A specialist maker of vending machines needs an unattended kiosk that sells soft-serve ice cream in paper cups, one flavour, in shopping centres and cinemas. It sells about 300 a year through dealers, who deliver, set up and repair the kiosk on site with ordinary tools.

The customer orders on a touch screen, pays with coins, watches the cup being filled and takes it from a hatch. Children will push, lean and reach in, so nobody outside may touch moving parts or open food. The operator calls to refill and wash. Everything that touches mix in the freezing barrel and its outlet must come out by hand, and the mix store must be washable in place. The kiosk stands indoors on a flat floor and is rolled into position.

| Need | Target or limit |
|---|---|
| Overall size | 1,400 wide, 1,100 deep, 2,200 mm high at most |
| Mass, empty | 350 kg at most |
| Free floor in front for service | 1,000 mm |
| Supply | 230 V, 16 A socket, rated 1,900 W |
| Room temperature | 10 to 32 °C |
| Cup (given) | 170 ml, rim 76, height 60, nests at 6.5 mm |
| Filled cup | up to 0.3 kg |
| Stock between visits | 80 cups, 10 L of mix |
| Machine movements from payment to open hatch, filling excluded | 25 s at most |
| Cup rim at handover | 800 to 1,000 mm above floor |
| Rough hands | 100 N down on whatever holds the served cup or the cup stock; 150 N inward on the shut hatch |
| Screen (given) | 21.5 inch, 476 x 268 visible, 58 mm deep |
| Coin acceptor (given) | front plate 64 x 124 mm |
| Safety | IEC 60335-2-75 |

# The design

**1. Let gravity feed the mix, and take the heights from that**

Mix can run down from a store above the barrel, or be pumped up from a cold store below. A pump is one more thing to strip and wash at each visit, so gravity wins. The freezer stands on a shelf at 790 mm with its barrel's axis at 920 and the hopper above. The nozzle's underside is then at 855 and the cup works below it. The hopper is 237 x 353 inside, so 12 L stands 144 mm deep. An air tube ends 150 above the floor, just over the mix.

**2. Carry the cup along a straight line**

Cup store and filling head can't share one axis, and the hatch must stand clear of the freezer. The stations lie at 0, 302 and 861 mm along the front.

- *Swinging arm:* with its pivot midway between the outer stations it needs a radius of 430. With half the holder's width, 49, it sweeps 479 behind the cups' line, where there are 217 to the partition. The kiosk would grow from 980 to 1,242 deep, over the limit.
- *Slide and lift:* these need only the width that the cabinet has anyway. This is the choice.

The traverse is a size 15 ball rail on an aluminium beam, pulled by a toothed belt at 72 mm a turn. Its 50 N takes 50 x 0.0115 = 0.57 N m of the motor's 1.2. A hand's 100 N on the cup acts 197 in front of the beam: 19.7 N m, or 1.3 kN across a 15 mm rail, against a rating of 11.4 kN.

The lift is a Tr8 x 2 screw in front of a size 12 rail. It raises about 1.2 kg and a filled cup of 0.3, so it needs 100 + 1.5 x 9.81 = 115 N with that hand on it and has 150. The fine lead locks itself, so the lift needs no brake.

**3. Let go of exactly one paper cup**

Nested rims repeat at 6.5 and are 3 thick, which leaves 3.5 between them. Four cams stand round the stack, kept in step by a ring gear. In one turn a 1.5 mm blade enters that gap with 1 to spare on each side and holds the second cup. The ledge leaves the lowest cup, and a wedge strips it off. Two rows of fingers would do the same, but need two timed movements. With its 575 mm tube the dropper holds 95 cups.

**4. Freeze, stir and draw, then take it apart by hand**

The barrel is 96 in bore and holds about 1.9 L without the beater. Stiff ice is taken as 26 N m on the beater. A 550 W motor at 1,400 rpm, geared down 160/71 x 60/18 = 7.5 to 1, gives 186 rpm and 28 N m before losses. Belt and gears lose some 7% of that, which leaves about 26: no margin over a guessed load. The torque must be measured on stiff ice before release, and a stronger motor or a slower ratio chosen if it is higher. The belt lets the motor stand in the lower bay, so its heat stays away from the barrel. The output shaft's 14 mm square sees 26,000 / (0.208 x 14³) = 46 MPa, which hardened 420 steel carries easily.

A piston in the clear head opens the outlet by rising 30. When shut, its two O-rings lie above and below the port. At 0.5 bar the mix pushes on it with at most about 27 N; the push rod gives 300.

Four hand nuts release the head, a sprung pin frees the piston, and its forked top slides off the ram. Beater, scrapers and bell seal then pull out forward. One compressor serves coils on barrel and hopper through a solenoid valve.

**5. A hatch that opens onto a closed box**

Behind the hatch is a steel chamber 212 wide, 228 deep and 222 high. The cup holder rises into its floor and fills the opening but for a gap of about 3.5, so a hand can't get past it. Once the cup is taken, an open ring would leave a hole of 64 mm, through which a child's hand could reach into the holder. So the ring is turned from acetal in one piece with a closed pot, 36 deep, which stops the hand. A 3 mm hole in the pot's side lets the air out when a cup drops in. A served cup's rim stands at 901.

The shutter rises 260. On the lift's self-locking screw at 30 mm/s that would take 8.7 s and bring the serving to 25.5 s. A Tr8 x 8 screw does it in 3.3 s. It doesn't lock itself, so the motor has a power-off brake: 0.4 N m x 2π / 0.008 m = 314 N against prying.

A light curtain and a 10 N safety edge send the shutter back up. A switch at its shut position feeds the relay of traverse and lift, so neither runs with the hatch open.

**6. Two doors**

One door over the whole front would swing about 1,115 mm out from its face, more than the free floor. A main door with screen and window swings 815. A narrow door carries hatch and coin acceptor. The doors are 69 deep, which takes the 58 mm screen. Each hangs on a piano hinge with one round hole and six upright slots in the jamb, since hinge and wall scatter over 1,260 mm.

**7. Heat and wiring**

Compressor, condenser and fan share the lower bay. A duct leads the warm air straight to the rear grille, so that it isn't drawn in again. Supplies, drivers and relays stand behind the upper back panel. The lift's leads run in an energy chain, and each door's loom crosses at its hinge side. A door switch and stop button cut all drives; cooling goes on.

**Making, at 300 a year**

- Cabinet, doors, roof: 1 to 2 mm DC01, laser cut, folded, welded, powder coated. Holes go in flat. Louvred panels go to the turret. Press tools for such panels wouldn't pay.
- Plinth and shelf tubes: sawn S235.
- Mix side: 304 sheet and turned parts, welded and passivated. The flange is faced and bored after welding, so that heat can't spoil the seal.
- Head: milled and polished acrylic. Panes: laser-cut acrylic.
- Dropper rings, scrapers, trim frames: machined acetal. Shutter guides: extruded acetal profile, sawn and drilled.
- Dropper cams: sintered PA12, since gear, ledge, blade and wedge are one piece.
- Gearbox: milled 6061 case, hobbed 42CrMo4 gears.
- Bought: rails, motors, hinges, locks, refrigeration units, screen, supplies, castors.

**Assembly and service**

1. Weld and coat plinth, cabinet, doors and roof.
2. Fit castors, side panes and roof.
3. Bolt on the beam, then belt, lift column and holder.
4. Fit dropper, electrical plate and looms.
5. Slide the foamed freezer in from behind; add push rod, hood, beater and head.
6. Fit motor, belt, compressor and condenser; braze, evacuate and charge.
7. Hook the equipped doors on, screw their hinges, close the back.

For repair the back panels unlock and unscrew, and the freezer leaves the way it came. Its brazed refrigerant lines must be emptied and cut first, which takes a refrigeration fitter. Dealers come with ordinary tools, so before release the three lines between freezer and lower bay must get self-sealing screw couplings; these cost more than brazed joints and are more places that can leak. On the lines' present way there is no room for them. The freezer stands only 20 above the shelf, and from below it three couplings would have to be under 18.5 across to come up side by side through the lines' hole of 40. The lines must therefore leave at the freezer's back, where 115 of the shelf are free. Their ways past bulkhead and gearbox, a bracket for the couplings and room for two spanners have to be worked out.

**Check against the brief**

| Target | Verdict |
|---|---|
| Size | Met: 1,240 x 980 x 1,960 |
| Mass | To be weighed: budget 255 kg, detailed pieces add up to about 290 |
| Service floor | Met: 815 mm |
| 1,900 W | To be measured: 700 + 130 + 8 + 920 (beater at 4 A) + 89 on 12 V = 1,847 W before the 24 V drives. The push rod adds 36, which leaves 17 for steppers, coils and supply losses. Unless the beater proves to draw less, the compressor must pause while a cup is filled |
| 10 to 32 °C | To be tested |
| Given cup, 0.3 kg | Met by size and drive force; dropping to be tested |
| Stock | Met: 95 cups, 12 L |
| Movements | Met by rated speeds: 2 + 1 + 3 + 2 + 2 + 1.9 + 5 + 3.3 = about 20 s, ramps extra |
| Handover height | Met: 901 mm |
| 100 N on the cup holder | To be tested: traverse rail and screw hold, but the lift's rail takes 100 N x 130 mm = 13 N m, to be compared with its maker's moment rating. The beam puts 21.7 N m into a 2 mm partition, whose bending must be worked out, with a stiffener if it gives |
| 100 N on the cup stock | To be tested: 100 N x 158 mm over the bracket's 102 x 4 section gives 58 MPa at its fold, but the wall is 1.5 mm; its stress is still to be calculated, and may call for a doubler plate |
| 150 N on the hatch | To be tested: 150 x 168 / 4 on a strip 168 x 3 gives 25 MPa in the acrylic, which bows some 13 mm by this sum: if the shutter jams or leaves its guides in the test, it must become thicker, and their grooves wider |
| Washing by hand | Barrel and outlet met: hand nuts, pin and thumb screws, no tools. Hopper not shown: its floor needs a rounded corner, and cleaning round the fixed float switch a trial |
| Repair with ordinary tools | Missed for the freezer: its refrigerant lines must be emptied and cut |
| Screen, coin acceptor | Met: opening 476 x 268, 58 deep in a door of 69; plate 64 x 124 |
| IEC 60335-2-75 | To be tested, as is tipping when children push or lean |

Still open: the beater motor has no continuous reserve, so its size waits for the measured torque. Trade-offs that I accept: the traverse has no encoder, so lost steps show only at its home switch. The hopper has no agitator or rinse. 
The pot under the cup ring is one more thing to wash, and the safety test must still judge the open hatch.
One thing I don't accept: a dealer can't take the freezer out without a refrigeration fitter. The model still lacks the screw couplings on the refrigerant lines.

design.py (build123d, millimetres) builds the pieces and their assembly, and ends with product, the parts list, where each made piece names the folder of its shop programs. Its other words: bodies: what moves as one, the first standing still; joins: how the copies of a body hold; joints: a tree, each at 0 in the pose drawn; stops: copies that meet at the end of a range; couples: gears, screws, belts and cables; cables: drawn only; order: each copy with the way it comes from, and how far; show: about six seconds of the product at work; yearly: how many are made in a year; spec: the ratings, loads, sizes and flows of such a product; drives: what moves each axis; tools: tool points with their payload. Part 1 of 6:

FILE: design.py
"""Soft-serve vending kiosk: cabinet, two-axis cup carrier, cup dropper, freezer, hatch shutter and electrics."""

import math
from functools import cache

from build123d import *


UP, DOWN, LEFT, RIGHT, FORE, AFT = (0, 0, 1), (0, 0, -1), (-1, 0, 0), (1, 0, 0), (0, -1, 0), (0, 1, 0)
BOTH = (-1, 1)
CUT = Mode.SUBTRACT
CLEAR = {3: 3.4, 4: 4.5, 5: 5.5, 6: 6.6, 8: 9, 10: 11}  # clearance holes, by screw
PILOT = {2.9: 2.3, 3.5: 2.7, 4.2: 3.3}  # pilot holes, by tapping screw
GROMMET_HOLE, HOSE_HOLE, LEAD_HOLE = 40, 16, 6
FOOT = 1  # base of a spot-weld stud, which leaves no mark on a show face

# Cabinet
T, THIN = 1.5, 1  # panel sheet, and that of covers and trays; every inside bend radius is one thickness
HALF, FRONT, REAR = 595, -450, 470
DECK, TOP = 200, 1612
MID = (FRONT + REAR) / 2
FRONT_R, REAR_R = 45, 40
JAMB_X, JAMB_Y, JAMB_LIP = 545, -375, 20
SILL_H, HEADER_H, FRAME_D = 40, 27, 40
PARTITION, SHELF, SHELF_END, SHELF_T = -95, 790, 425, 2
SHELF_TUBES = (10, 330)
SHELF_GROMMETS = ((-55, -50), (330, 385))  # refrigerant lines, looms
CHAIN_GROMMET, DRAIN_AT = (70, 330), (-55, 262)
ROOF_GROMMET = (400, -200)
TRAY, TRAY_AT, SILL_HOLE = (1010, 220, 36), (15, -220, DECK), (14, 20)

# Plinth
PLINTH_W, PLINTH_D, PLINTH_R, PLINTH_LOW, DECK_T, SKIRT_LEG = 1240, 970, 70, 85, 2, 100
TUBE, RUNNER, RUNNER_L, CROSS_TUBES = 40, 50, 870, (-340, MID, 360)
CASTOR_X, CASTOR_Y, CASTOR_H, WHEEL_D, TRAIL = 520, 385, 100, 75, 30
CASTOR_PLATE, CASTOR_HOLES, PAD = (90, 90), (70, 70), (100, 100, 8)  # plate of a 75 mm levelling castor, four M8
CASTORS = [(-CASTOR_X, MID - CASTOR_Y, 0), (CASTOR_X, MID - CASTOR_Y, -90), (-CASTOR_X, MID + CASTOR_Y, -90), (CASTOR_X, MID + CASTOR_Y, 180)]  # x, y, swivel
GLAND_AT, PLUG_AT = (420, 290), (380, 100, 18)

# Louvres and side windows
LOUVRE_L, LOUVRE_W, LOUVRE_H, LOUVRE_PITCH, COLUMN_PITCH = 75, 18, 7, 28, 118
SIDE_LOUVRES = [(48 + COLUMN_PITCH * i, 321 + LOUVRE_PITCH * k) for i in range(3) for k in range(10)]
UPPER_LOUVRES = [(s * (183 + COLUMN_PITCH * i), 1158 + LOUVRE_PITCH * k) for s in BOTH for i in range(3) for k in range(8)]
LOWER_LOUVRES = [(x, 314 + LOUVRE_PITCH * k) for x in (*(-183 - COLUMN_PITCH * i for i in range(3)), 183 + 2 * COLUMN_PITCH) for k in range(10)]
PANE_X = HALF - T - FOOT
CONE_Y, CONE_Z, CONE_TIP, PANE_T, PANE_LAP, NEON = 31, 919, (34, 634), 4, 24, 8
CONE_SWIRL = [(178, 324), (167, 396), (106, 439), (91, 508), (34, 528), (-2, 562), CONE_TIP, (-40, 590), (-66, 523), (-106, 493), (-123, 435), (-171, 400), (-178, 324)]
PANE_STUDS = [(-80, -12), (80, -12), (-159, 180), (159, 180), (-126, 481), (119, 481)]
NEON_LEADS = [(0, 15), (152, 326)]
RATING_PLATES = (((98, 70), (362, 260)), ((74, 48), (378, 326)))  # size, then y and z

# Back
BACK_HALF, BACK_D, BACK_LIP, BACK_GAP, BACK_SEAT_X, BACK_SCREW_X, BACK_SCREW_IN = 521, 20, 15, 2, 497, 510.5, 14
UPPER_Z, STRIP_Z, LOWER_Z = (953, 1571), (860, 951), (229, 858)
LOCK_DOWN, LOCK_HOLE, LOCK_FLATS, LOCK_GRIP = 28, 19.2, 16.2, 20.2  # cam lock 19, 16 across flats
GRILLE_X, GRILLE_Z, GRILLE_D, GRILLE_PROUD, GRILLE_HOLE, GRILLE_PITCH, GRILLE_RINGS = 110, 447, 400, 22, 8, 12, 14
FAN_PORT, FAN_DUCT_L = 360, 36

# Cornice and roof
CORNICE_X, CORNICE_FRONT, CORNICE_REAR, CORNICE_LEG = 599, -485, 474, 85
CORNICE_LOW, CORNICE_TOP, CORNICE_R, CORNICE_REAR_R, REAR_BAND_X = TOP + THIN, 1690, 50, 30, 555
ROOF_BASE, ROOF_R, ROOF_Z, ROOF_T, ROOF_FRONT = 1672, 610, 1350, 1, -440
RIM_W, RIM_STEP = 28, 16
ROOF_SCREWS = [(s * 550, y) for s in BOTH for y in (-300, 50, 380)]
SIGN_STUDS = [(567 * math.cos(math.radians(a)), 567 * math.sin(math.radians(a))) for a in (40, 65, 90, 115, 140)]

# Doors
SEAM, SEAM_GAP, DOOR_BACK, DOOR_LOW, DOOR_TOP = 295, 5, -381, 203, 1610
SKIN = FRONT + T
HINGE_LIP, LOCK_LIP, NARROW_LIP = 555, 238, 316  # where the return flanges end
HINGE_X, HINGE_Y, HINGE_L, KNUCKLE, HINGE_SCREW_X = 592, -378, 1400, 50, 575
HINGE_Z = (DOOR_LOW + DOOR_TOP) / 2
HINGE_SCREWS = [210 * k for k in range(-3, 4)]
HINGE_SLOT = 6.5  # the middle screw has a round hole in the jamb, the others upright slots of this length
HOOK_X, HOOK_SLIDE, HOOK_Z = (-566, 581), 15, (-525, 525)  # each door hooks into two keyholes in its jamb and slides to the right
SCREEN_X, SCREEN_Z, SCREEN = -219, 1411, (476, 268)
SCREEN_STUDS = [(s * 266, z) for s in BOTH for z in (-115, 0, 115)]
SPEAKERS, SPEAKER_Z, SPEAKER_EARS = (-359, 39), 1197, 57
WINDOW_X, WINDOW_Z, WINDOW, WINDOW_FRAME, WINDOW_BORDER, WINDOW_PROUD = -152, 823, 454, 514, 24, 12
WINDOW_SCREWS = [p for s in BOTH for k in (-195, 0, 195) for p in ((k, s * 245), (s * 245, k))]
WINDOW_SLOTS, WINDOW_SLOT = 472, (14, 6)
HATCH_X, HATCH_Z, HATCH_FRAME, HATCH_BORDER, HATCH_PROUD, TRIM_R = 426, 942, (198, 292), 21, 20, 2
HATCH_SCREWS = [(s * 45, k * (HATCH_FRAME[1] - HATCH_BORDER) / 2) for s in BOTH for k in BOTH]
HANDLE_X, HANDLE_Z, SPINDLE_UP, HANDLE_SCREWS, CAM_Y = 263, 904, 44, (-57, 20), -420
COIN_X, COIN_Z, COIN_PLATE, COIN_SCREWS = 517, 629, (64, 124), (50, 110)
COIN_BOX, COIN_BOX_AT = (100, 62, 55), (490, SKIN + FOOT + 31, 495)
PLAQUE, PLAQUE_AT = (142, 354), (423, FRONT, 1348)
DUCT_X, DUCT_Z, DUCT_L, DUCT_H = -156, SPEAKER_Z, 786, 76
DUCT_SCREWS = [(x, s * 29) for x in (-370, 0, 370) for s in BOTH]
MODEM_BOX, MODEM_AT, MODEM_LID_Y, MODEM_LOCK_UP = (130, 300, 57), (167, 1406), -373, 106
MODEM_SCREWS = [(s * 45, -141) for s in BOTH]
BOLT_X, BOLT_OFF, BOLT_GUIDE_L = 345, 7, 50
DOOR_EARTHS = ((-506, 1330, -90), (530, 1550, 90))  # x, z and the terminal's turn
LOOM_D, LOOM_OFF, LOOM_X, LOOM_Y, LOOM_Z, NARROW_LOOM = 16, 11, -520, -200, 1417, (485, 1530)  # each door's loom is clamped under the ceiling and on the door
LOOM_LOOP = [(y, 1450) for y in (-270, -330)]  # y and z of the foot of its loop, which the opening door takes up

# Shutter
SHUTTER, SHUTTER_LOW, SHUTTER_OFF, SHUTTER_TRAVEL = (180, 335, 3), 800, 3.5, 260
GUIDE_L, GUIDE_W, GUIDE_T, GUIDE_IN, GUIDE_STUD = 625, 22, 11, 84, 14.5
GUIDE_Z, GUIDE_STUDS, GUIDE_SENSORS = SHUTTER_LOW + (SHUTTER[1] + SHUTTER_TRAVEL) / 2, (-300, 0, 300), (20, 280)
CURTAIN, CURTAIN_SCREWS, CURTAIN_Z = (14, 240), (-110, 110), HATCH_Z - GUIDE_Z
GUIDE_STOPS = [(3, GUIDE_T, s * (GUIDE_Z - SHUTTER_LOW + 1.5)) for s in BOTH]
SHUTTER_TOP = SHUTTER_LOW + SHUTTER[1]
SHUTTER_SCREW_Y, SHUTTER_MOTOR_Z, FLAG_T, FLAG_SCREWS = -416, 1410, 3, [(-22, -22), (22, -22)]
BRACKET_STUDS, COIN_BOX_PINS, KEYHOLE = [(-15, 88), (15, 88)], [(-30, 45), (30, 45)], 10
SAFETY_EDGE, EDGE_GRIP = (164, 14, 6), 12  # the rubber strip under the shutter

# Delivery chamber behind the hatch; the holder rises into its floor and shuts it
CHAMBER_HALF, CHAMBER_FACE, CHAMBER_BACK, CHAMBER_TOP, CHAMBER_FLOOR, CHAMBER_EAR = 106, SKIN + FOOT + GUIDE_T, -208, 1088, 866, 18
APRON_Y, APRON_LOW, APRON_EAR, HOLDER_GAP, CURTAIN_LEAD_Y = -384, 808, 20, 3.5, -414

# Cup carrier
CUP_X, CUP_Y, HOLDER_Z = -435, -312, 720
BEAM, RAIL_Z, BEAM_SCREWS = (1000, 20, 40), 515, (-420, -180, 0, 180, 420)
RAIL_L, RAIL_PITCH, RAIL_H, BLOCK_L, BLOCK_HOLES = 940, 60, 28, 61.4, 26  # profile rail 15
RAIL_SCREWS = [RAIL_PITCH * (k - 7.5) for k in range(16)]
BUFFER_X, BUFFER_D = 481, 20
PULLEY_X, BELT_Y, BELT_Z, PULLEY_R, BELT_W, BELT_T, PULLEY_TEETH, BELT_PITCH = 540, -110, 558, 11.1, 9, 1.5, 24, 3  # HTD 3M
NEMA23, NEMA17 = 47.14, 31  # hole squares; pilots 38.1 and 22
BEAM_FACE = PARTITION - BEAM[1]
SADDLE_Y, SADDLE_T, SADDLE_Z, CHEEK_SCREWS = BEAM_FACE - RAIL_H, 3, (480, 600), (497, 582)
COLUMN, COLUMN_Y, COLUMN_LOW, CAP_SCREWS = (40, 30, 282), -167, 470, (720, 740)
COLUMN_FACE, COLUMN_TOP = COLUMN_Y - COLUMN[1] / 2, COLUMN_LOW + COLUMN[2]
LIFT_RAIL_L, LIFT_RAIL_Z, LIFT_RAIL_H, LIFT_BLOCK_L, LIFT_HOLES = 200, 600, 13, 45.4, 20  # miniature rail 12
LIFT_RAIL_SCREWS = [25 * (k - 3.5) for k in range(8)]
LIFT_STOP_X, LIFT_STOP, LIFT_Z, MOTOR_PLATE_T, PLATE_SCREW_X = 10.5, 104, 525, 4, 11
LIFT_SENSOR_AT = (COLUMN[0] / 2 + SADDLE_T, -188, 503)  # looks at the back of the lift arm from 3 away
NUT_BLOCK, NUT_PCD, BUSH_SEAT = (40, 30, 36), 16, 9.98
LEAD_Y = COLUMN_FACE - LIFT_RAIL_H - NUT_BLOCK[1] / 2
ARM_Y, ARM_W, ARM_LOW = LEAD_Y - NUT_BLOCK[1] / 2, 94, 495
CLAMP_L, CLAMP_BAR, CLAMP_SCREW_X, CLAMP_SCREW_Z, CLAMP_CAP_Y, CLAMP_GROOVE = 34, (40, 10), 10, 542, -122, BELT_W + 1
CLAMP_TOP = BELT_Z - PULLEY_R
CAP_BAR, CAP_Y, CAP_GROOVE, CAP_GROOVES = (25, 5), -4.5, (2, 1.3), [BELT_PITCH * k for k in range(-5, 6)]
HOLDER_HOLE, CUP_SENSOR_AT, RING_T, RING_SCREWS = 72.4, (17, 62), 4, [(-40, 0), (40, 0)]
CUP_SEAT, CUP_NEST = 1, 6.5  # where the ring grips a cup; from rim to rim in a stack
SENSOR_HOLES, SENSOR_T = 10.5, 10
HOME_AT, DOOR_SWITCHES = (CUP_X + 4, 8.5, -BEAM[2] / 2), [(x, -345) for x in (250, 200)]  # on the beam, under the header
LAMP_X, LAMP_Z, LAMP_L = -133, 737, 300
TONGUE_W, TONGUE_L = 36, 15  # on the main door, for the lamp switch
CUP_LEAD_AT = (33, 72)
CHAIN_Y, CHAIN_R, CHAIN_BEND_X, CHAIN_END, CHAIN_SCREWS = -117, 48, -470, (30, 26, 18), [(6, -5), (6, 5)]  # energy chain
TROUGH, TROUGH_X, TROUGH_Z = (570, 44, 22), -245, 301
CHAIN_LOW = TROUGH_Z + T
CHAIN_HIGH = CHAIN_LOW + 2 * CHAIN_R + CHAIN_END[2]

# Cup dropper, about the cup's axis and from the underside of its base
DROPPER_Z, BASE_T, DROP_BORE, HOUSING_D, HOUSING_H, DROP_TOP_T = 792, 16, 80, 185, 36, 6
MODULE, CAM_TEETH, RING_TEETH, RING_FACE, JOURNAL, CAM_D = 1.5, 17, 64, 7.7, 12, 49
LEDGE_Z, LEDGE_END, BLADE_T, BLADE_END, WEDGE_START, WEDGE_DROP = (9, 11.5), -10, 1.5, -19, 8, 5
BLADE_Z = LEDGE_Z[1] + CUP_NEST - 1 - BLADE_T  # 1 under the second cup's rim, 1 over the first's
CAM_R = MODULE * (CAM_TEETH + RING_TEETH) / 2
CAM_ANGLES, HOUSING_SCREW_R, RING_SEAT, COLLAR_SEAT = (180, 270, 0, 90), 85.4, 86.2, 87
BASE_SCREWS, BRACKET_T, DROP_SENSOR_AT, KEEPER_R, KEEPER_H = [(-92, 80), (-92, 120), (-62, 120)], 4, (30, 68), 53.5, 9.5
WORM_HOLES = [(-CAM_R + s * 9, y) for s in BOTH for y in (9, -24)]
CUP_TUBE_D, CUP_TUBE_L, CUP_TUBE_LOW, STEADY_Z = 90, 575, 70, 1415

# Freezer, about its cylinder's axis
FREEZER_X, FREEZER_Z = -133, 920
CASE_HALF, CASE_FRONT, CASE_REAR, CASE_LOW, CASE_TOP, CASE_T = 155, -224, 310, -110, 288, 2
FEET, FOOT_D, FOOT_H = [(s * 125, y) for s in BOTH for y in (-60, 280)], 24, FREEZER_Z + CASE_LOW - SHELF
CASE_LIP, COVER_SCREWS, COVER_SCREW_Z = 24, (-160, 40, 250), (CASE_LOW + 14, CASE_TOP - 14)
CASE_GROMMET, HOOD_PORT = (90, 60), (55, 128)
HOOD_FRONT, HOOD_LOW, HOOD_SCREW_Y, HOOD_SCREWS = -346, 100, -240, (130, 270)
PANEL_AT, PANEL_LCD, PANEL_STUDS = (-12, 187), (140, 68), [(-110, -13), (125, -13)]
PANEL_KEYS = [(-77 + 30 * k, -54) for k in range(6)] + [(98, -20), (98, 20)]
CYLINDER_D, CYLINDER_BORE, HEAD_Y, BACK_Y, FLANGE, FLANGE_T = 102, 96, -282, -12, (186, 140), 7.5
FLANGE_SEAT, PROBE_NOTCH, HEAD_SWITCH_AT, HEAD_MAGNET_Y = 3, (24, 16), (40, -262), -9
CYLINDER_Y = HEAD_Y + FLANGE_T - FLANGE_SEAT
HEAD, HEAD_T, BARREL_W, BARREL_FRONT, HEAD_STUDS = (162, 124), 18, 48, -334, (123, 87)
PISTON_BORE, PISTON_LOW, PISTON_L, PISTON_RINGS, DRAW, PORT_Z, PORT_D = 26, -61, 139, (8, 52), 30, -36, 16
DRAW_PIN_Z, ROD_PIN_Z, CHEEK_X, CHEEK_T, NOZZLE_SCREW_X = 69, 268, 24, 4, 18.5
PILOT_D, PILOT_L, FORK, FORK_L = CYLINDER_BORE - 0.2, 4, 10.4, 16
NECK_Y, HOPPER, HOPPER_Y, HOPPER_LOW, HOPPER_R = -45, (240, 356, 156), -17, 150, 24
BEARER_X, BEARER, BULKHEAD_Y, BULKHEAD_T, FLOAT_AT = 100, 20, 32, 6, (60, 100)
COIL_D, COIL_WALL, COIL_Y, COIL_PITCH, COIL_TURNS, COIL_LEAD = 8, 0.8, -210, 12, 12, 70
FOAM_D, FOAM_END, NECK_FOAM_D, BACK_FACE, BACK_NECK, BACK_PILOT = 150, 4, 60, -15, 42, 38
HOPPER_TURNS, HOPPER_LEAD, HOPPER_BEND, JACKET, JACKET_FLOOR = (20, 60, 100), 45, HOPPER_R + COIL_D / 2, 22, 12
HOPPER_PROBE, CYLINDER_PROBE_Y, VALVE_AT, VALVE_SCREWS, WEEP = (-60, 100), -250, (120, -130), (-33, 33), (0, BACK_NECK / 2, 18)
SPIDER_PITCH, SPIDER_T, SPIDER_R, BEATER_D, AUGER_D, AUGER_R, AUGER_Y = 53, 6, 45, 16, 8, 42.5, -273
SPIDERS, AUGER_PITCH = [-55 - SPIDER_PITCH * k for k in range(5)], 2 * SPIDER_PITCH
SCRAPER_L, SCRAPER_W, SCRAPER_T, SCRAPER_BEVEL, SCRAPER_NOTCH, SCRAPER_END = 200, 24, 5, 4, 9, -222
SCRAPER_TIP, SCRAPER_LEAD, SCRAPER_RAKE, SCRAPER_ROCK = CYLINDER_BORE / 2 - 0.05, 12, 35, 6  # the edge's radius; degrees ahead of the arm, from the radius, and of play
PINION_TEETH, WHEEL_TEETH, GEAR_CASE_T, GEAR_ROOM, GEAR_COVER_T, SPIGOT = 18, 60, 52, 24, 21, 32
PINION_X = -MODULE * (PINION_TEETH + WHEEL_TEETH) / 2
GEAR_JOINT = BULKHEAD_Y + BULKHEAD_T + GEAR_CASE_T
GEAR_FLOOR, WAVE_H, SEAL_W, PINION_SEAL_D = GEAR_JOINT - GEAR_ROOM, 1.5, 7, 30
GEAR_SCREWS = [(39, s * 39) for s in BOTH] + [(PINION_X - 21, s * 21) for s in BOTH]
GEAR_DOWELS, OIL_PLUGS, PLUG_THREAD = [(-24, s * 50) for s in BOTH], [(22, -34), (38, 10)], 11
PINION_TURN = 180 / PINION_TEETH
V_BELT_X, V_BELT_Y, BIG_PULLEY, SMALL_PULLEY, BELT_SLOT = FREEZER_X + PINION_X, 132, 160, 71, (172, 26)

# Lower bay
MOTOR_X, MOTOR_Y, MOTOR_FOOT, MOTOR_H, MOTOR_FEET = -225, V_BELT_Y + 24, 271, 80, (125, 100)  # IEC 80 B3
MOTOR_Z, MOTOR_PAD_Y = MOTOR_FOOT + MOTOR_H, MOTOR_Y + 100
MOTOR_BASE, JACKS, JACK_L = (212, 130, 6), (184, 100), 110  # the base rides on four studs: 30 up to fit the belt, 40 down to tension it
BELT_SPAN, BELT_LEAN = math.hypot(V_BELT_X - MOTOR_X, FREEZER_Z - MOTOR_Z), math.degrees(math.atan2(V_BELT_X - MOTOR_X, FREEZER_Z - MOTOR_Z))
COMPRESSOR_AT, COMPRESSOR_FEET = (130, 90), (200, 120)
CONDENSER, CONDENSER_Y, CONDENSER_FEET, FAN_SCREWS = (400, 70), 305, (424, 40), 376
STUB_X, STUBS = -186, (-170, 100, 170)  # liquid, pressure switch, hot gas

# Breaker, stop button and service key stand on the shelf, behind the main door's lock edge
SWITCH_BRACKET, SWITCH_BRACKET_AT, SWITCH_FEET, SWITCH_UP = (220, 30, 150), (190, -60), [(s * 90, 18) for s in BOTH], 80
BREAKER_BOX, BUTTON_BOX = ((50, 130, 58), [(0, s * 55) for s in BOTH]), ((68, 68, 53), [(s * 20, s * 27) for s in BOTH])  # size, screws
SWITCH_BOXES = ((-75, BREAKER_BOX), (-5, BUTTON_BOX), (70, BUTTON_BOX))

# Electrical plate, about its middle; all its gear lies behind the upper back panel
PLATE, PLATE_Y, PLATE_EAR, PLATE_SCREWS, PLATE_STUDS = (540, 640, 30), 278, 18, (-150, 0, 150), (0, 200)
PLATE_X, PLATE_Z = HALF - T - FOOT - PLATE[0] / 2, SHELF + PLATE[1] / 2
WALL_EARTH, PLATE_EARTH, PANEL_EARTHS, PLATE_GROMMET = (360, 1000), (150, -140), [(400, z) for z in (1020, 800, 905)], (-150, -240)
DIN_AT, DIN_L, DIN_SCREWS = (-50, -75), 420, 400  # 35 x 7.5 top-hat rail
CONTACTOR, SLIM = (45, 78, 82, 2), (18, 76, 70, 2)  # width, height, depth, clamps in a row
DIN = {
    "compressor": (-215, CONTACTOR), "beater": (-165, CONTACTOR), "current": (-128, SLIM), "lamp": (-105, SLIM),
    "terminals": (-55, (72, 62, 48, 6)), "fuses": (10, (45, 62, 48, 4)), "safety": (65, (45, 90, 100, 4)), "relay": (110, (27, 76, 70, 2)),
}
SUPPLY_24, SUPPLY_12 = ((-150, 60), (215, 115), (150, 50)), ((70, 60), (159, 97), (78, 50))  # place, size, M4 holes
DRIVERS, DRIVER_Z, DRIVER_HOLES = (-225, -145, -65), 215, 110
BOARD, BOARD_AT, STANDOFF = (180, 110, 1.6), (75, 215), 8
BOARD_HOLES = [(x, s * 50) for x in (-85, 0, 85) for s in BOTH]
BOARD_POSTS = [(BOARD_AT[0] - x, BOARD_AT[1] + y) for x, y in BOARD_HOLES]
INPUTS = ("traverse home", "lift home", "cup", "shutter low", "shutter high", "cam", "float", "door", "coin", "hand")
STEPPERS, BRIDGES, COILS = ("traverse", "lift", "shutter"), ("draw", "dropper"), ("compressor", "beater", "relay", "lamp", "brake")
INTERLOCKS = ("pressure", "head", "hatch", "lamp door")
SOCKETS = {
    "supply": (-72, -48), "guards": (-57, -48), "screen": (-83, 20.5), "freezer": (-83, 4.5),
    **{name: (12.5 * k - 61 + 10 * (k > 4), 48) for k, name in enumerate(INPUTS)},
    **{name: (83, 14 * k + 2) for k, name in enumerate(STEPPERS)},
    **{name: (22 * k - 34, -48) for k, name in enumerate(BRIDGES)},
    **{name: (14 * k + 14, -48) for k, name in enumerate(COILS)},
    **{name: (14 * k + 21, -16) for k, name in enumerate(INTERLOCKS)},
}


def at(point, way=UP, turn=0):
    """The place at point whose z runs along way."""
    return Location(Plane(point, (0, 1, 0) if way[0] else (1, 0, 0), way)) * Rot(0, 0, turn)


def level(z):
    return Plane.XY.offset(z)


def facing(y):
    """The upright plane at y that faces the customer."""
    return Plane.XZ.offset(-y)


def side(x):
    return Plane.YZ.offset(x)


def grid(w, h, x=0, y=0):
    return [(x + s * w / 2, y + k * h / 2) for s in BOTH for k in BOTH]


def polar(r, angle):
    return r * math.cos(math.radians(angle)), r * math.sin(math.radians(angle))


def block(x, y, z, mode=Mode.ADD):
    """Feature: a box between two limits on each axis."""
    with Locations((min(x), min(y), min(z))):
        Box(*(abs(b - a) for a, b in (x, y, z)), align=Align.MIN, mode=mode)


def boss(d, points, way, length, mode=Mode.ADD):
    """Feature: round bosses that rise from points along way."""
    with Locations(*[at(p, way) for p in points]):
        Cylinder(d / 2, length, align=(Align.CENTER, Align.CENTER, Align.MIN), mode=mode)


def holes(d, points, way, depth):
    """Feature: holes of that depth in the face that looks along way."""
    with Locations(*[at(p, way) for p in points]):
        Hole(d / 2, depth)


def rounded(w, h, r, x=0, y=0):
    with BuildSketch() as outline:
        with Locations((x, y)):
            RectangleRounded(w, h, r)
    return outline.sketch


def section(points, t=T, rolled=None):
    """Sheet of thickness t, to the left of a line through points; rolled gives a corner's outside radius by its number."""
    line = [Vector(p) for p in points]
    ways = [(b - a).normalized() for a, b in zip(line, line[1:])]
    lefts = [Vector(-w.Y, w.X) for w in (ways[0], *ways, ways[-1])]
    other = [p + (a + b) * (t / (1 + a.dot(b))) for p, a, b in zip(line, lefts, lefts[1:])]
    with BuildSketch() as sheet:
        with BuildLine():
            Polyline(*line, *other[::-1], close=True)
        make_face()
        for k in range(1, len(line) - 1):
            outside = (rolled or {}).get(k, 2 * t)
            outer, inner = (line[k], other[k]) if ways[k - 1].cross(ways[k]).Z > 0 else (other[k], line[k])
            fillet(sheet.vertices().sort_by_distance(inner)[0], outside - t)
            fillet(sheet.vertices().sort_by_distance(outer)[0], outside)
    return sheet.sketch


def channel(w, h, t=T, lip=0):
    """Section of a channel that stands on its web, with lips turned in."""
    walls = [(-w / 2, h), (-w / 2, 0), (w / 2, 0), (w / 2, h)]
    return section([(lip - w / 2, h), *walls, (w / 2 - lip, h)] if lip else walls, t)


def pan(w, d, h, t=T):
    extrude(Plane.XZ * channel(w, h, t), d / 2 - 2 * t, both=True)
    extrude(Plane.YZ * channel(d, h, t), w / 2 - 2 * t, both=True)


def band(w, d, r, t):
    """Section of a strip rolled to a closed frame, with its seam at +y."""
    corners = [(-0.1, d / 2), (-w / 2, d / 2), (-w / 2, -d / 2), (w / 2, -d / 2), (w / 2, d / 2), (0.1, d / 2)]
    return section(corners, t, dict.fromkeys((1, 2, 3, 4), r))


def turned(profile):
    """Feature: a profile of (radius, z) revolved about z."""
    with BuildSketch(Plane.XZ) as half:
        with BuildLine():
            Polyline(*profile, close=True)
        make_face()
    revolve(half.sketch, Axis.Z)


def groove(r, root, span):
    """The corners of a groove in a turned profile."""
    return [(r, span[0]), (root, span[0]), (root, span[1]), (r, span[1])]


def gear(teeth, backlash):
    """Outline of a 20 degree involute gear, with a tooth on +x."""
    pitch = MODULE * teeth / 2
    base, root, tip = pitch * math.cos(math.radians(20)), pitch - 1.25 * MODULE, pitch + MODULE
    involute = lambda r: math.tan(a := math.acos(min(base / r, 1))) - a
    half = lambda r: math.degrees((math.pi * MODULE / 2 - backlash) / (2 * pitch) + involute(pitch) - involute(r))
    radii = [max(base, root) + (tip - max(base, root)) * f for f in (0, 0.15, 0.4, 0.7, 1)]
    edges = []
    for a in (360 * k / teeth for k in range(teeth)):
        edges += [Edge.make_spline([Vector(polar(r, a + s * half(r))) for r in radii]) for s in BOTH]
        edges += [Edge.make_line(polar(root, a + s * half(root)), polar(base, a + s * half(root))) for s in BOTH if root < base]
        edges.append(Edge.make_three_point_arc(polar(tip, a - half(tip)), polar(tip, a), polar(tip, a + half(tip))))
        edges.append(Edge.make_three_point_arc(polar(root, a + half(root)), polar(root, a + 180 / teeth), polar(root, a + 360 / teeth - half(root))))
    return Face(Wire(edges))


def wrap(r1, r2, span):
    """The line round a circle at the origin and another at x = -span."""
    a = math.degrees(math.acos((r2 - r1) / span))
    far = lambda angle: Vector(polar(r2, angle)) - Vector(span, 0)
    with BuildLine() as loop:
        ThreePointArc(polar(r1, -a), (r1, 0), polar(r1, a))
        Line(polar(r1, a), far(a))
        ThreePointArc(far(a), far(180), far(-a))
        Line(far(-a), polar(r1, -a))
    return loop.wire()


def sensor_holes(place):
    return [(place * Pos(0, s * SENSOR_HOLES / 2)).position for s in BOTH]


# ---- Plinth


def make_deck():
    with BuildPart() as deck:
        extrude(rounded(PLINTH_W, PLINTH_D, PLINTH_R, y=MID), -DECK_T)
        holes(20.5, [GLAND_AT], UP, DECK_T)
        holes(9, [(BOLT_X, SKIN + BOLT_OFF)], UP, DECK_T)
        holes(6, grid(*COMPRESSOR_FEET, *COMPRESSOR_AT) + grid(*CONDENSER_FEET, GRILLE_X, CONDENSER_Y), UP, DECK_T)
    return deck.part


def make_end_skirt():
    with BuildPart() as skirt:
        x = PLINTH_W / 2
        extrude(section([(-x, SKIRT_LEG), (-x, 0), (x, 0), (x, SKIRT_LEG)], rolled={1: PLINTH_R, 2: PLINTH_R}), DECK - DECK_T - PLINTH_LOW, dir=UP)
    return skirt.part


def make_side_skirt():
    with BuildPart() as skirt:
        extrude(Plane.XZ * section([(-18, 0), (0, 0), (0, DECK - DECK_T - PLINTH_LOW)]), PLINTH_D / 2 - SKIRT_LEG, both=True)
    return skirt.part


def square_tube(size, wall, length):
    with BuildPart() as tube:
        with BuildSketch(Plane.YZ):
            RectangleRounded(size, size, 2 * wall)
            RectangleRounded(size - 2 * wall, size - 2 * wall, wall, mode=CUT)
        extrude(amount=length / 2, both=True)
    return tube.part


def make_cross_tube():
    return square_tube(TUBE, 1.5, PLINTH_W - 2 * T)


def make_runner():
    return square_tube(RUNNER, 2, RUNNER_L)


def make_shelf_tube():
    return square_tube(TUBE, 1.5, 2 * (HALF - T))


def make_castor_pad():
    with BuildPart() as pad:
        extrude(rounded(*PAD[:2], 5), PAD[2])
        holes(8, grid(*CASTOR_HOLES), DOWN, PAD[2])
    return pad.part


def make_motor_pad():
    with BuildPart() as pad:
        extrude(rounded(*MOTOR_BASE[:2], 5), PAD[2])
        extrude(rounded(150, 90, 10), PAD[2], mode=CUT)
        holes(10, grid(*JACKS), DOWN, PAD[2])
    return pad.part


def make_motor_base():
    with BuildPart() as base:
        extrude(rounded(*MOTOR_BASE[:2], 5), -MOTOR_BASE[2])
        extrude(rounded(90, 80, 10), -MOTOR_BASE[2], mode=CUT)
        holes(CLEAR[10], grid(*JACKS), UP, MOTOR_BASE[2])
        holes(CLEAR[8], grid(*MOTOR_FEET), UP, MOTOR_BASE[2])
    return base.part


# ---- Cabinet; its panels are drawn about the middle of the floor


def louvres(places):
    """Feature: hoods pressed out of the sheet and cut open along their lower edge; places lie on the outer face."""
    x, y, h = LOUVRE_L / 2, LOUVRE_W / 2, LOUVRE_H
    foot = [(-x, -y, 0), (x, -y, 0), (x, y, 0), (-x, y, 0)]
    ridge = [(h - x, -y, h), (x - h, -y, h)]
    faces = [foot, [foot[0], foot[1], ridge[1], ridge[0]], [foot[3], foot[2], ridge[1], ridge[0]], [foot[0], foot[3], ridge[0]], [foot[1], foot[2], ridge[1]]]
    hood = Solid(Shell([Face(Wire.make_polygon(f)) for f in faces])).fix()
    hollow = (Pos(0, 0, -T) * hood).fuse(Pos(-x, -y, -T - 1) * Solid.make_box(2 * x, 2 * y, 1))
    add([p * hood for p in places])
    add([p * hollow for p in places], mode=CUT)


@cache
def cone_outline():
    """A cup of soft ice, standing on the origin."""
    with BuildSketch() as cone:
        with BuildLine():
            Line((-95, 0), (95, 0))
            for s in BOTH:
                ThreePointArc((s * 95, 0), (s * 122, 11), (s * 135, 37))
                Line((s * 135, 37), (s * 150, 236))
                ThreePointArc((s * 150, 236), (s * 156, 248), (s * 168, 253))
                ThreePointArc((s * 168, 253), (s * 201, 286), (s * 178, 324))
            for k in range(0, len(CONE_SWIRL) - 1, 2):
                ThreePointArc(*CONE_SWIRL[k : k + 3])
        make_face()
        fillet(cone.vertices().sort_by_distance(CONE_TIP)[0], 4)  # room for the punch
    return cone.sketch


def side_wall(formed, hand):
    """Drawn on the right; hand is the side that it is for."""
    hook = HOOK_X[hand > 0]
    seat_x, seat_y = BACK_HALF + BACK_GAP, REAR - BACK_D
    plan = [(JAMB_X, JAMB_Y + JAMB_LIP), (JAMB_X, JAMB_Y), (HALF, JAMB_Y), (HALF, REAR), (seat_x, REAR), (seat_x, seat_y), (BACK_SEAT_X, seat_y)]
    with BuildPart() as wall:
        extrude(level(DECK) * section(plan, rolled={3: REAR_R}), TOP - DECK, dir=UP)
        extrude(side(HALF) * Pos(CONE_Y, CONE_Z) * cone_outline(), T, both=True, mode=CUT)
        holes(CLEAR[4], [(HINGE_SCREW_X, JAMB_Y, HINGE_Z)], FORE, T)
        with BuildSketch(facing(JAMB_Y)):
            with Locations([(HINGE_SCREW_X, HINGE_Z + z) for z in HINGE_SCREWS if z]):
                SlotOverall(HINGE_SLOT, CLEAR[4], rotation=90)
            with Locations([(hand * (hook - HOOK_SLIDE / 2), HINGE_Z + z) for z in HOOK_Z]):
                SlotCenterToCenter(HOOK_SLIDE, CLEAR[5])
            with Locations([(hand * (hook - HOOK_SLIDE), HINGE_Z + z) for z in HOOK_Z]):
                Circle(4.5)
        extrude(amount=-T, mode=CUT)
        holes(PILOT[4.2], [(BACK_SCREW_X, seat_y, z) for z in back_screw_heights()], AFT, T)
        if formed:
            louvres([at((HALF, y, z), RIGHT) for y, z in SIDE_LOUVRES])
    return wall.part


def make_right_wall(formed=True):
    return side_wall(formed, 1)


def make_left_wall(formed=True):
    with BuildPart() as wall:
        add(side_wall(formed, -1))
        mirror(about=Plane.YZ, mode=Mode.REPLACE)
    return wall.part


def make_sill():
    with BuildPart() as sill:
        extrude(Plane.YZ * section([(FRAME_D, 0), (FRAME_D, SILL_H), (0, SILL_H), (0, 0)]), JAMB_X, both=True)
        holes(SILL_HOLE[1], [(SILL_HOLE[0], FRAME_D / 2, SILL_H)], UP, T)
    return sill.part


def make_header():
    with BuildPart() as header:
        extrude(Plane.YZ * section([(0, HEADER_H), (0, 0), (FRAME_D, 0)]), JAMB_X, both=True)
        holes(PILOT[2.9], [p for x, y in DOOR_SWITCHES for p in sensor_holes(at((x, y - JAMB_Y, 0), DOWN, -90))], DOWN, T)
    return header.part


def back_rail(height):
    """Faces +y and stands on z = 0; its lip takes a panel's hook or a lock's cam."""
    with BuildPart() as rail:
        extrude(Plane.YZ * section([(0, 0), (0, height), (-BACK_D, height), (-BACK_D, height - 15)]), BACK_HALF, both=True)
    return rail.part


def make_bottom_rail():
    return back_rail(LOWER_Z[0] - BACK_GAP - DECK)


def make_top_rail():
    return back_rail(TOP - UPPER_Z[1] - BACK_GAP)


def make_ceiling():
    with BuildPart() as ceiling:
        with BuildSketch() as plan:
            with Locations((0, (JAMB_Y + REAR) / 2)):
                Rectangle(2 * HALF, REAR - JAMB_Y)
            fillet(plan.vertices().group_by(Axis.Y)[-1], REAR_R)
            fillet(plan.vertices().group_by(Axis.Y)[0], 2 * T)
        extrude(amount=THIN)
        holes(CLEAR[4], ROOF_SCREWS, DOWN, THIN)
        holes(GROMMET_HOLE, [ROOF_GROMMET], DOWN, THIN)
    return ceiling.part


def make_partition():
    """The wall behind the carrier, folded over into the freezer's shelf."""
    with BuildPart() as wall:
        extrude(Plane.YZ * section([(SHELF_END, SHELF - 30), (SHELF_END, SHELF), (PARTITION, SHELF), (PARTITION, DECK)], SHELF_T), HALF - T, both=True)
        holes(CLEAR[6], [(x, PARTITION, RAIL_Z) for x in BEAM_SCREWS], FORE, SHELF_T)
        holes(38.3, [(-PULLEY_X, PARTITION, BELT_Z)], FORE, SHELF_T)
        holes(CLEAR[5], [(x, PARTITION, z) for x, z in grid(NEMA23, NEMA23, -PULLEY_X, BELT_Z)], FORE, SHELF_T)
        holes(PILOT[3.5], [(LAMP_X + s * 110, PARTITION, LAMP_Z + 13) for s in BOTH], FORE, SHELF_T)
        holes(GROMMET_HOLE, [(CHAIN_GROMMET[0], PARTITION, CHAIN_GROMMET[1])], FORE, SHELF_T)
        holes(HOSE_HOLE, [(DRAIN_AT[0], PARTITION, DRAIN_AT[1])], FORE, SHELF_T)
        holes(12, [(s * HINGE_SCREW_X, PARTITION, HINGE_Z + z) for s in BOTH for z in HINGE_SCREWS[:3]], FORE, SHELF_T)  # for the driver
        with BuildSketch(facing(PARTITION)):
            with Locations((PULLEY_X, BELT_Z)):
                SlotCenterToCenter(12, CLEAR[5])  # the idler slides here to tension the belt
        extrude(amount=-SHELF_T, mode=CUT)
        holes(GROMMET_HOLE, [(x, y, SHELF) for x, y in SHELF_GROMMETS], UP, SHELF_T)
        holes(CLEAR[6], [(FREEZER_X + x, y, SHELF) for x, y in FEET], UP, SHELF_T)
        holes(CLEAR[4], [(PLATE_X + x, PLATE_Y + PLATE_EAR, SHELF) for x in PLATE_SCREWS], UP, SHELF_T)
        holes(PILOT[4.2], [(SWITCH_BRACKET_AT[0] + x, SWITCH_BRACKET_AT[1] + y, SHELF) for x, y in SWITCH_FEET], UP, SHELF_T)
        extrude(level(SHELF) * rounded(*BELT_SLOT, 6, V_BELT_X, V_BELT_Y), -SHELF_T, mode=CUT)
    return wall.part


def make_drip_tray():
    with BuildPart() as tray:
        pan(*TRAY, THIN)
    return tray.part


def make_side_pane():
    with BuildPart() as pane:
        with BuildSketch():
            add(cone_outline())
            offset(amount=PANE_LAP)
        extrude(amount=PANE_T, dir=UP)
        holes(CLEAR[4], PANE_STUDS + NEON_LEADS, DOWN, PANE_T)
    return pane.part


def flat_plate(w, h, r, t):
    with BuildPart() as plate:
        extrude(rounded(w, h, r), t)
    return plate.part


def make_rating_plate():
    return flat_plate(*RATING_PLATES[0][0], 2, 0.5)


def make_serial_plate():
    return flat_plate(*RATING_PLATES[1][0], 2, 0.5)


# ---- Back panels: drawn face down, x across and y up, about their middle


def back_screw_heights():
    return [UPPER_Z[1] - BACK_SCREW_IN, LOWER_Z[1] - BACK_SCREW_IN, STRIP_Z[1] - BACK_SCREW_IN, STRIP_Z[0] + BACK_SCREW_IN]


def lock_hole(x, y):
    with BuildSketch() as hole:
        with Locations((x, y)):
            Circle(LOCK_HOLE / 2)
            Rectangle(LOCK_FLATS, LOCK_HOLE, mode=Mode.INTERSECT)
    return hole.sketch


def back_panel(span, vents=None, port=False):
    """Its side lips are screwed to the posts through holes in the face; a vented panel also has a hook below and a lock above."""
    middle, half = sum(span) / 2, (span[1] - span[0]) / 2
    screws = [(s * BACK_SCREW_X, z - middle) for s in BOTH for z in back_screw_heights() if span[0] < z < span[1]]
    hook = [(-half - 11, BACK_D + 0.3), (-half, BACK_D + 0.3)]
    upright = [*(hook if vents is not None else [(-half, BACK_D)]), (-half, 0), (half, 0), (half, BACK_D)]
    with BuildPart() as panel:
        extrude(Plane.XZ * channel(2 * BACK_HALF, BACK_D, lip=BACK_LIP), half - 2 * T, both=True)
        extrude(Plane.YZ * section(upright), BACK_SEAT_X - 2, both=True)
        holes(10, screws, DOWN, T)
        holes(CLEAR[4], [(x, y, BACK_D) for x, y in screws], UP, T)
        if vents is not None:
            extrude(lock_hole(0, half - LOCK_DOWN), T, mode=CUT)
        if port:
            holes(FAN_PORT, [(GRILLE_X, GRILLE_Z - middle)], DOWN, T)
        if vents:
            louvres([at((x, z - middle, 0), DOWN, 180) for x, z in vents])
    return panel.part


def make_upper_panel(formed=True):
    return back_panel(UPPER_Z, UPPER_LOUVRES if formed else [])


def make_lower_panel(formed=True):
    return back_panel(LOWER_Z, LOWER_LOUVRES if formed else [], port=True)


def make_middle_strip():
    return back_panel(STRIP_Z)


def make_grille_rim():
    with BuildPart() as rim:
        with BuildSketch():
            Circle(GRILLE_D / 2)
            Circle(GRILLE_D / 2 - T, mode=CUT)
        extrude(amount=GRILLE_PROUD - T)
    return rim.part


def make_fan_duct():
    """Leads the condenser's air to the grille, so that none is drawn in again."""
    return round_tube(FAN_PORT + 2 * T, FAN_PORT, FAN_DUCT_L)


def grille_rings():
    """Radius and number of holes of each ring."""
    return [(GRILLE_PITCH * k, 6 * k) for k in range(1, GRILLE_RINGS + 1)]


def make_grille():
    spots = [(0, 0)] + [polar(r, 360 * i / n) for r, n in grille_rings() for i in range(n)]
    with BuildPart() as grille:
        extrude(Face(Wire.make_circle(GRILLE_D / 2), [Pos(p) * Wire.make_circle(GRILLE_HOLE / 2) for p in spots]), T, clean=False)
    return grille.part


# ---- Cornice and roof; the roof's pieces are drawn about its arc's axis


def make_cornice_plate():
    """One is the soffit, the other carries the roof."""
    with BuildPart() as plate:
        with BuildSketch() as plan:
            with Locations((0, (CORNICE_FRONT + CORNICE_REAR) / 2)):
                Rectangle(2 * (CORNICE_X - T), CORNICE_REAR - CORNICE_FRONT - 2 * T)
            fillet(plan.vertices().group_by(Axis.Y)[0], CORNICE_R - T)
            fillet(plan.vertices().group_by(Axis.Y)[-1], CORNICE_REAR_R - T)
            with Locations((0, 30)):
                RectangleRounded(1000, 800, 20, mode=CUT)
        extrude(amount=T)
        holes(PILOT[4.2], ROOF_SCREWS, DOWN, T)
        holes(9, [(BOLT_X, SKIN + BOLT_OFF)], DOWN, T)
    return plate.part


def make_front_band():
    with BuildPart() as strip:
        plan = [(-CORNICE_X, CORNICE_LEG), (-CORNICE_X, 0), (CORNICE_X, 0), (CORNICE_X, CORNICE_LEG)]
        extrude(section(plan, rolled={1: CORNICE_R, 2: CORNICE_R}), CORNICE_TOP - CORNICE_LOW, dir=UP)
    return strip.part


def make_side_band():
    with BuildPart() as strip:
        plan = [(CORNICE_X, CORNICE_FRONT + CORNICE_LEG), (CORNICE_X, CORNICE_REAR), (REAR_BAND_X, CORNICE_REAR)]
        extrude(section(plan, rolled={1: CORNICE_REAR_R}), (CORNICE_TOP - CORNICE_LOW) / 2, both=True)
    return strip.part


def make_rear_band():
    return flat_plate(2 * REAR_BAND_X, ROOF_BASE - CORNICE_LOW, 0.5, T)


def arch(outer, inner=0):
    """What stands above the cornice of a ring about the roof's axis."""
    with BuildSketch() as ring:
        Circle(outer)
        if inner:
            Circle(inner, mode=CUT)
        with Locations((0, ROOF_BASE - ROOF_Z)):
            Rectangle(2 * outer, outer, align=(Align.CENTER, Align.MIN), mode=Mode.INTERSECT)
    return ring.sketch


def arch_angle(inner):
    return 2 * math.degrees(math.acos((ROOF_BASE - ROOF_Z) / inner))


def rolled_arch(outer, t, length):
    with BuildPart() as skin:
        with BuildSketch():
            with BuildLine():
                start = 90 - arch_angle(outer - t) / 2
                for r in (outer, outer - t):
                    ThreePointArc(polar(r, start), (0, r), polar(r, 180 - start))
                for a in (start, 180 - start):
                    Line(polar(outer - t, a), polar(outer, a))
            make_face()
        extrude(amount=length, dir=DOWN)
    return skin.part


def make_roof_skin():
    return rolled_arch(ROOF_R, ROOF_T, CORNICE_REAR - ROOF_FRONT)


def make_rim_step():
    return rolled_arch(ROOF_R - RIM_W, T, RIM_STEP)


def make_gable():
    with BuildPart() as gable:
        extrude(arch(ROOF_R - ROOF_T), ROOF_T)
    return gable.part


def make_outer_rim():
    with BuildPart() as rim:
        extrude(arch(ROOF_R - ROOF_T, ROOF_R - RIM_W), T)
        holes(5, [polar(ROOF_R - RIM_W / 2, a) for a in (88, 112.5)], DOWN, T)
    return rim.part


def make_inner_rim():
    with BuildPart() as rim:
        extrude(arch(ROOF_R - RIM_W - T, ROOF_R - 2 * RIM_W), T)
    return rim.part


def make_sign():
    with BuildPart() as sign:
        extrude(arch(ROOF_R - RIM_W - 4), PANE_T)
        holes(CLEAR[4], SIGN_STUDS, DOWN, PANE_T)
    return sign.part


# ---- Doors


def cam_slot():
    return rounded(5, 66, 2, CAM_Y + 1.5, HANDLE_Z + SPINDLE_UP - 21)


def speaker_holes():
    return [(x, z) for row in range(-3, 4) for k in range(-7, 8) if ((x := 6 * k + 3 * (row % 2)) / 46) ** 2 + ((z := 5.2 * row) / 18) ** 2 <= 1]


def make_main_door():
    edge = SEAM - SEAM_GAP / 2
    plan = [(-HINGE_LIP, DOOR_BACK), (-HALF, DOOR_BACK), (-HALF, FRONT), (edge, FRONT), (edge, DOOR_BACK), (LOCK_LIP, DOOR_BACK)]
    with BuildPart() as door:
        extrude(level(DOOR_LOW) * section(plan, rolled={2: FRONT_R}), DOOR_TOP - DOOR_LOW, dir=UP)
        with BuildSketch(facing(FRONT)):
            add(rounded(*SCREEN, 1, SCREEN_X, SCREEN_Z))
            add(rounded(WINDOW, WINDOW, 22, WINDOW_X, WINDOW_Z))
            with Locations([(WINDOW_X + x, WINDOW_Z + z) for x, z in WINDOW_SCREWS] + [(HANDLE_X, HANDLE_Z + z) for z in HANDLE_SCREWS]):
                Circle(CLEAR[4] / 2)
            with Locations([(centre + x, SPEAKER_Z + z) for centre in SPEAKERS for x, z in speaker_holes()]):
                Circle(1.5)
            with Locations((HANDLE_X, HANDLE_Z + SPINDLE_UP)):
                Circle(11.2)
        extrude(amount=-T, mode=CUT)
        extrude(facing(DOOR_BACK) * rounded(30, 130, 3, HANDLE_X, HANDLE_Z), T, mode=CUT)
        extrude(side(edge) * cam_slot(), -T, mode=CUT)
    return door.part

def make_narrow_door():
    edge = SEAM + SEAM_GAP / 2
    plan = [(NARROW_LIP, DOOR_BACK), (edge, DOOR_BACK), (edge, FRONT), (HALF, FRONT), (HALF, DOOR_BACK), (HINGE_LIP, DOOR_BACK)]
    with BuildPart() as door:
        extrude(level(DOOR_LOW) * section(plan, rolled={3: FRONT_R}), DOOR_TOP - DOOR_LOW, dir=UP)
        with BuildSketch(facing(FRONT)):
            add(rounded(*(size - 2 * HATCH_BORDER for size in HATCH_FRAME), 17, HATCH_X, HATCH_Z))
            add(rounded(44, 101, 2, COIN_X, COIN_Z))
            with Locations([(HATCH_X + x, HATCH_Z + z) for x, z in HATCH_SCREWS] + grid(*COIN_SCREWS, COIN_X, COIN_Z)):
                Circle(CLEAR[4] / 2)
        extrude(amount=-T, mode=CUT)
        extrude(side(edge) * cam_slot(), T, mode=CUT)
    return door.part


def door_cap(hinge, edge, lip, rise, bolt=False):
    """Closes a door's end: its outer face is z = 0, and its flange of height rise runs between the door's lips."""
    hand, up, back = math.copysign(1, hinge), math.copysign(1, rise), DOOR_BACK - 2 * T
    ends = sorted((hand * (HINGE_LIP - 0.5), lip + hand * 0.5))
    fold = [(back - 5, 0), (DOOR_BACK, 0), (DOOR_BACK, rise)]
    with BuildPart() as cap:
        with BuildSketch() as plan:
            with Locations(((hinge + edge) / 2, (SKIN + back) / 2)):
                Rectangle(abs(hinge - edge) - 2 * T, back - SKIN)
            fillet(plan.vertices().sort_by_distance((hinge, SKIN))[0], FRONT_R - T)
            fillet(plan.vertices().sort_by_distance((edge, SKIN))[0], T)
        extrude(amount=up * T)
        extrude(side(ends[0]) * section(fold if up > 0 else fold[::-1]), ends[1] - ends[0], dir=RIGHT)
        if bolt:
            holes(9, [(BOLT_X, SKIN + BOLT_OFF)], DOWN, T)
    return cap.part


def make_main_top_cap():
    """The tongue under its flange covers the lamp switch's face."""
    x, _ = DOOR_SWITCHES[1]
    with BuildPart() as cap:
        add(door_cap(-HALF, SEAM - SEAM_GAP / 2, LOCK_LIP, -HEADER_H))
        block((x - TONGUE_W / 2, x + TONGUE_W / 2), (DOOR_BACK - T, DOOR_BACK), (-HEADER_H - TONGUE_L, -HEADER_H))
    return cap.part


def make_main_bottom_cap():
    return door_cap(-HALF, SEAM - SEAM_GAP / 2, LOCK_LIP, 48)


def make_narrow_top_cap():
    return door_cap(HALF, SEAM + SEAM_GAP / 2, NARROW_LIP, -HEADER_H, bolt=True)


def make_narrow_bottom_cap():
    return door_cap(HALF, SEAM + SEAM_GAP / 2, NARROW_LIP, 20, bolt=True)


def make_door_rib():
    """The upper wall of the cable duct, about the duct's middle on the door's skin; turned over, it is the lower."""
    depth, z = DOOR_BACK - T - SKIN, DUCT_H / 2
    with BuildPart() as rib:
        extrude(Plane.YZ * section([(0, z + 13), (0, z - T), (depth - T, z - T), (depth - T, z - 17)]), DUCT_L / 2, both=True)
        holes(PILOT[3.5], [(x, depth, up) for x, up in DUCT_SCREWS if up > 0], AFT, T)
        with BuildSketch(level(z)):
            with Locations([(x, 40) for x in (-360, -160, 0, 160, 360)]):
                SlotOverall(50, 24)
        extrude(amount=-T, mode=CUT)
    return rib.part


def make_duct_cover():
    with BuildPart() as cover:
        extrude(rounded(DUCT_L, DUCT_H, 2), T)
        holes(CLEAR[4], DUCT_SCREWS, DOWN, T)
    return cover.part


def make_modem_box():
    (w, d, h), lid = MODEM_BOX, MODEM_LID_Y - T - SKIN
    with BuildPart() as box:
        extrude(Plane.XZ * channel(w, h), d / 2 - 2 * T, both=True)
        extrude(Plane.YZ * section([(16 - d / 2, lid), (-d / 2, lid), (-d / 2, 0), (d / 2, 0), (d / 2, h), (d / 2 - 14, h)]), w / 2 - 2 * T, both=True)
        holes(PILOT[3.5], [(x, y, lid) for x, y in MODEM_SCREWS], UP, T)
        holes(16, [(0, -d / 2, 22)], FORE, T)
    return box.part


def make_modem_lid():
    w, d, _ = MODEM_BOX
    with BuildPart() as lid:
        pan(w + 4, d + 6, 24)
        extrude(lock_hole(0, MODEM_LOCK_UP), T, mode=CUT)
        holes(CLEAR[4], MODEM_SCREWS, DOWN, T)
    return lid.part


def trim_frame(w, h, r, border, proud, screws):
    with BuildPart() as frame:
        with BuildSketch():
            RectangleRounded(w, h, r)
            RectangleRounded(w - 2 * border, h - 2 * border, r - border, mode=CUT)
        extrude(amount=proud)
        fillet(frame.edges().group_by(Axis.Z)[-1], TRIM_R)
        holes(PILOT[3.5], screws, DOWN, 9)
    return frame.part


def make_window_frame():
    return trim_frame(WINDOW_FRAME, WINDOW_FRAME, 48, WINDOW_BORDER, WINDOW_PROUD, WINDOW_SCREWS)


def make_hatch_frame():
    return trim_frame(*HATCH_FRAME, 38, HATCH_BORDER, HATCH_PROUD, HATCH_SCREWS)


def make_window_pane():
    with BuildPart() as pane:
        extrude(rounded(WINDOW_FRAME, WINDOW_FRAME, 25), PANE_T)
        holes(CLEAR[4], WINDOW_SCREWS, DOWN, PANE_T)
        with BuildSketch():
            with Locations([Pos(x, y) * Rot(0, 0, math.copysign(45, -x * y)) for x, y in grid(WINDOW_SLOTS, WINDOW_SLOTS)]):
                SlotOverall(*WINDOW_SLOT)
        extrude(amount=PANE_T, mode=CUT)
    return pane.part


def make_plaque():
    return flat_plate(*PLAQUE, 18, 3)


def make_coin_box():
    """Hangs by two keyholes, and lifts off to be emptied."""
    with BuildPart() as box:
        pan(*COIN_BOX)
        holes(9, [(x, -COIN_BOX[1] / 2, z - KEYHOLE) for x, z in COIN_BOX_PINS], FORE, T)
        with BuildSketch(facing(-COIN_BOX[1] / 2)):
            with Locations([(x, z + 2 - KEYHOLE / 2) for x, z in COIN_BOX_PINS]):
                SlotOverall(KEYHOLE, CLEAR[4], rotation=90)
        extrude(amount=-T, mode=CUT)
    return box.part


# ---- Shutter


def make_shutter():
    w, h, t = SHUTTER
    with BuildPart() as shutter:
        extrude(rounded(w, h, 3, y=-h / 2), t)
        holes(CLEAR[3], FLAG_SCREWS, DOWN, t)
    return shutter.part


def guide_section():
    low, high, deep = SHUTTER_OFF - FOOT - 0.3, SHUTTER_OFF - FOOT + SHUTTER[2] + 0.3, SHUTTER[0] / 2 + 0.3 - GUIDE_IN
    return [(0, 0), (GUIDE_W, 0), (GUIDE_W, GUIDE_T), (0, GUIDE_T), (0, high), (deep, high), (deep, low), (0, low)]


def guide_pilots():
    """For the end switches, the hatch switch and the light curtain; the left guide is the right one turned over."""
    switches = [p for z in (*GUIDE_SENSORS, -GUIDE_SENSORS[0]) for p in sensor_holes(at((GUIDE_STUD, GUIDE_T, z), AFT))]
    return switches + [(GUIDE_STUD, GUIDE_T, s * (CURTAIN_Z + z)) for s in BOTH for z in CURTAIN_SCREWS]


def make_shutter_guide():
    with BuildPart() as guide:
        with BuildSketch():
            Polygon(*guide_section(), align=None)
        extrude(amount=GUIDE_L / 2, both=True)
        holes(CLEAR[4], [(GUIDE_STUD, GUIDE_T, z) for z in GUIDE_STUDS], AFT, GUIDE_T)
        holes(PILOT[2.9], guide_pilots(), AFT, GUIDE_T)
        holes(2.95, GUIDE_STOPS, AFT, GUIDE_T)
    return guide.part
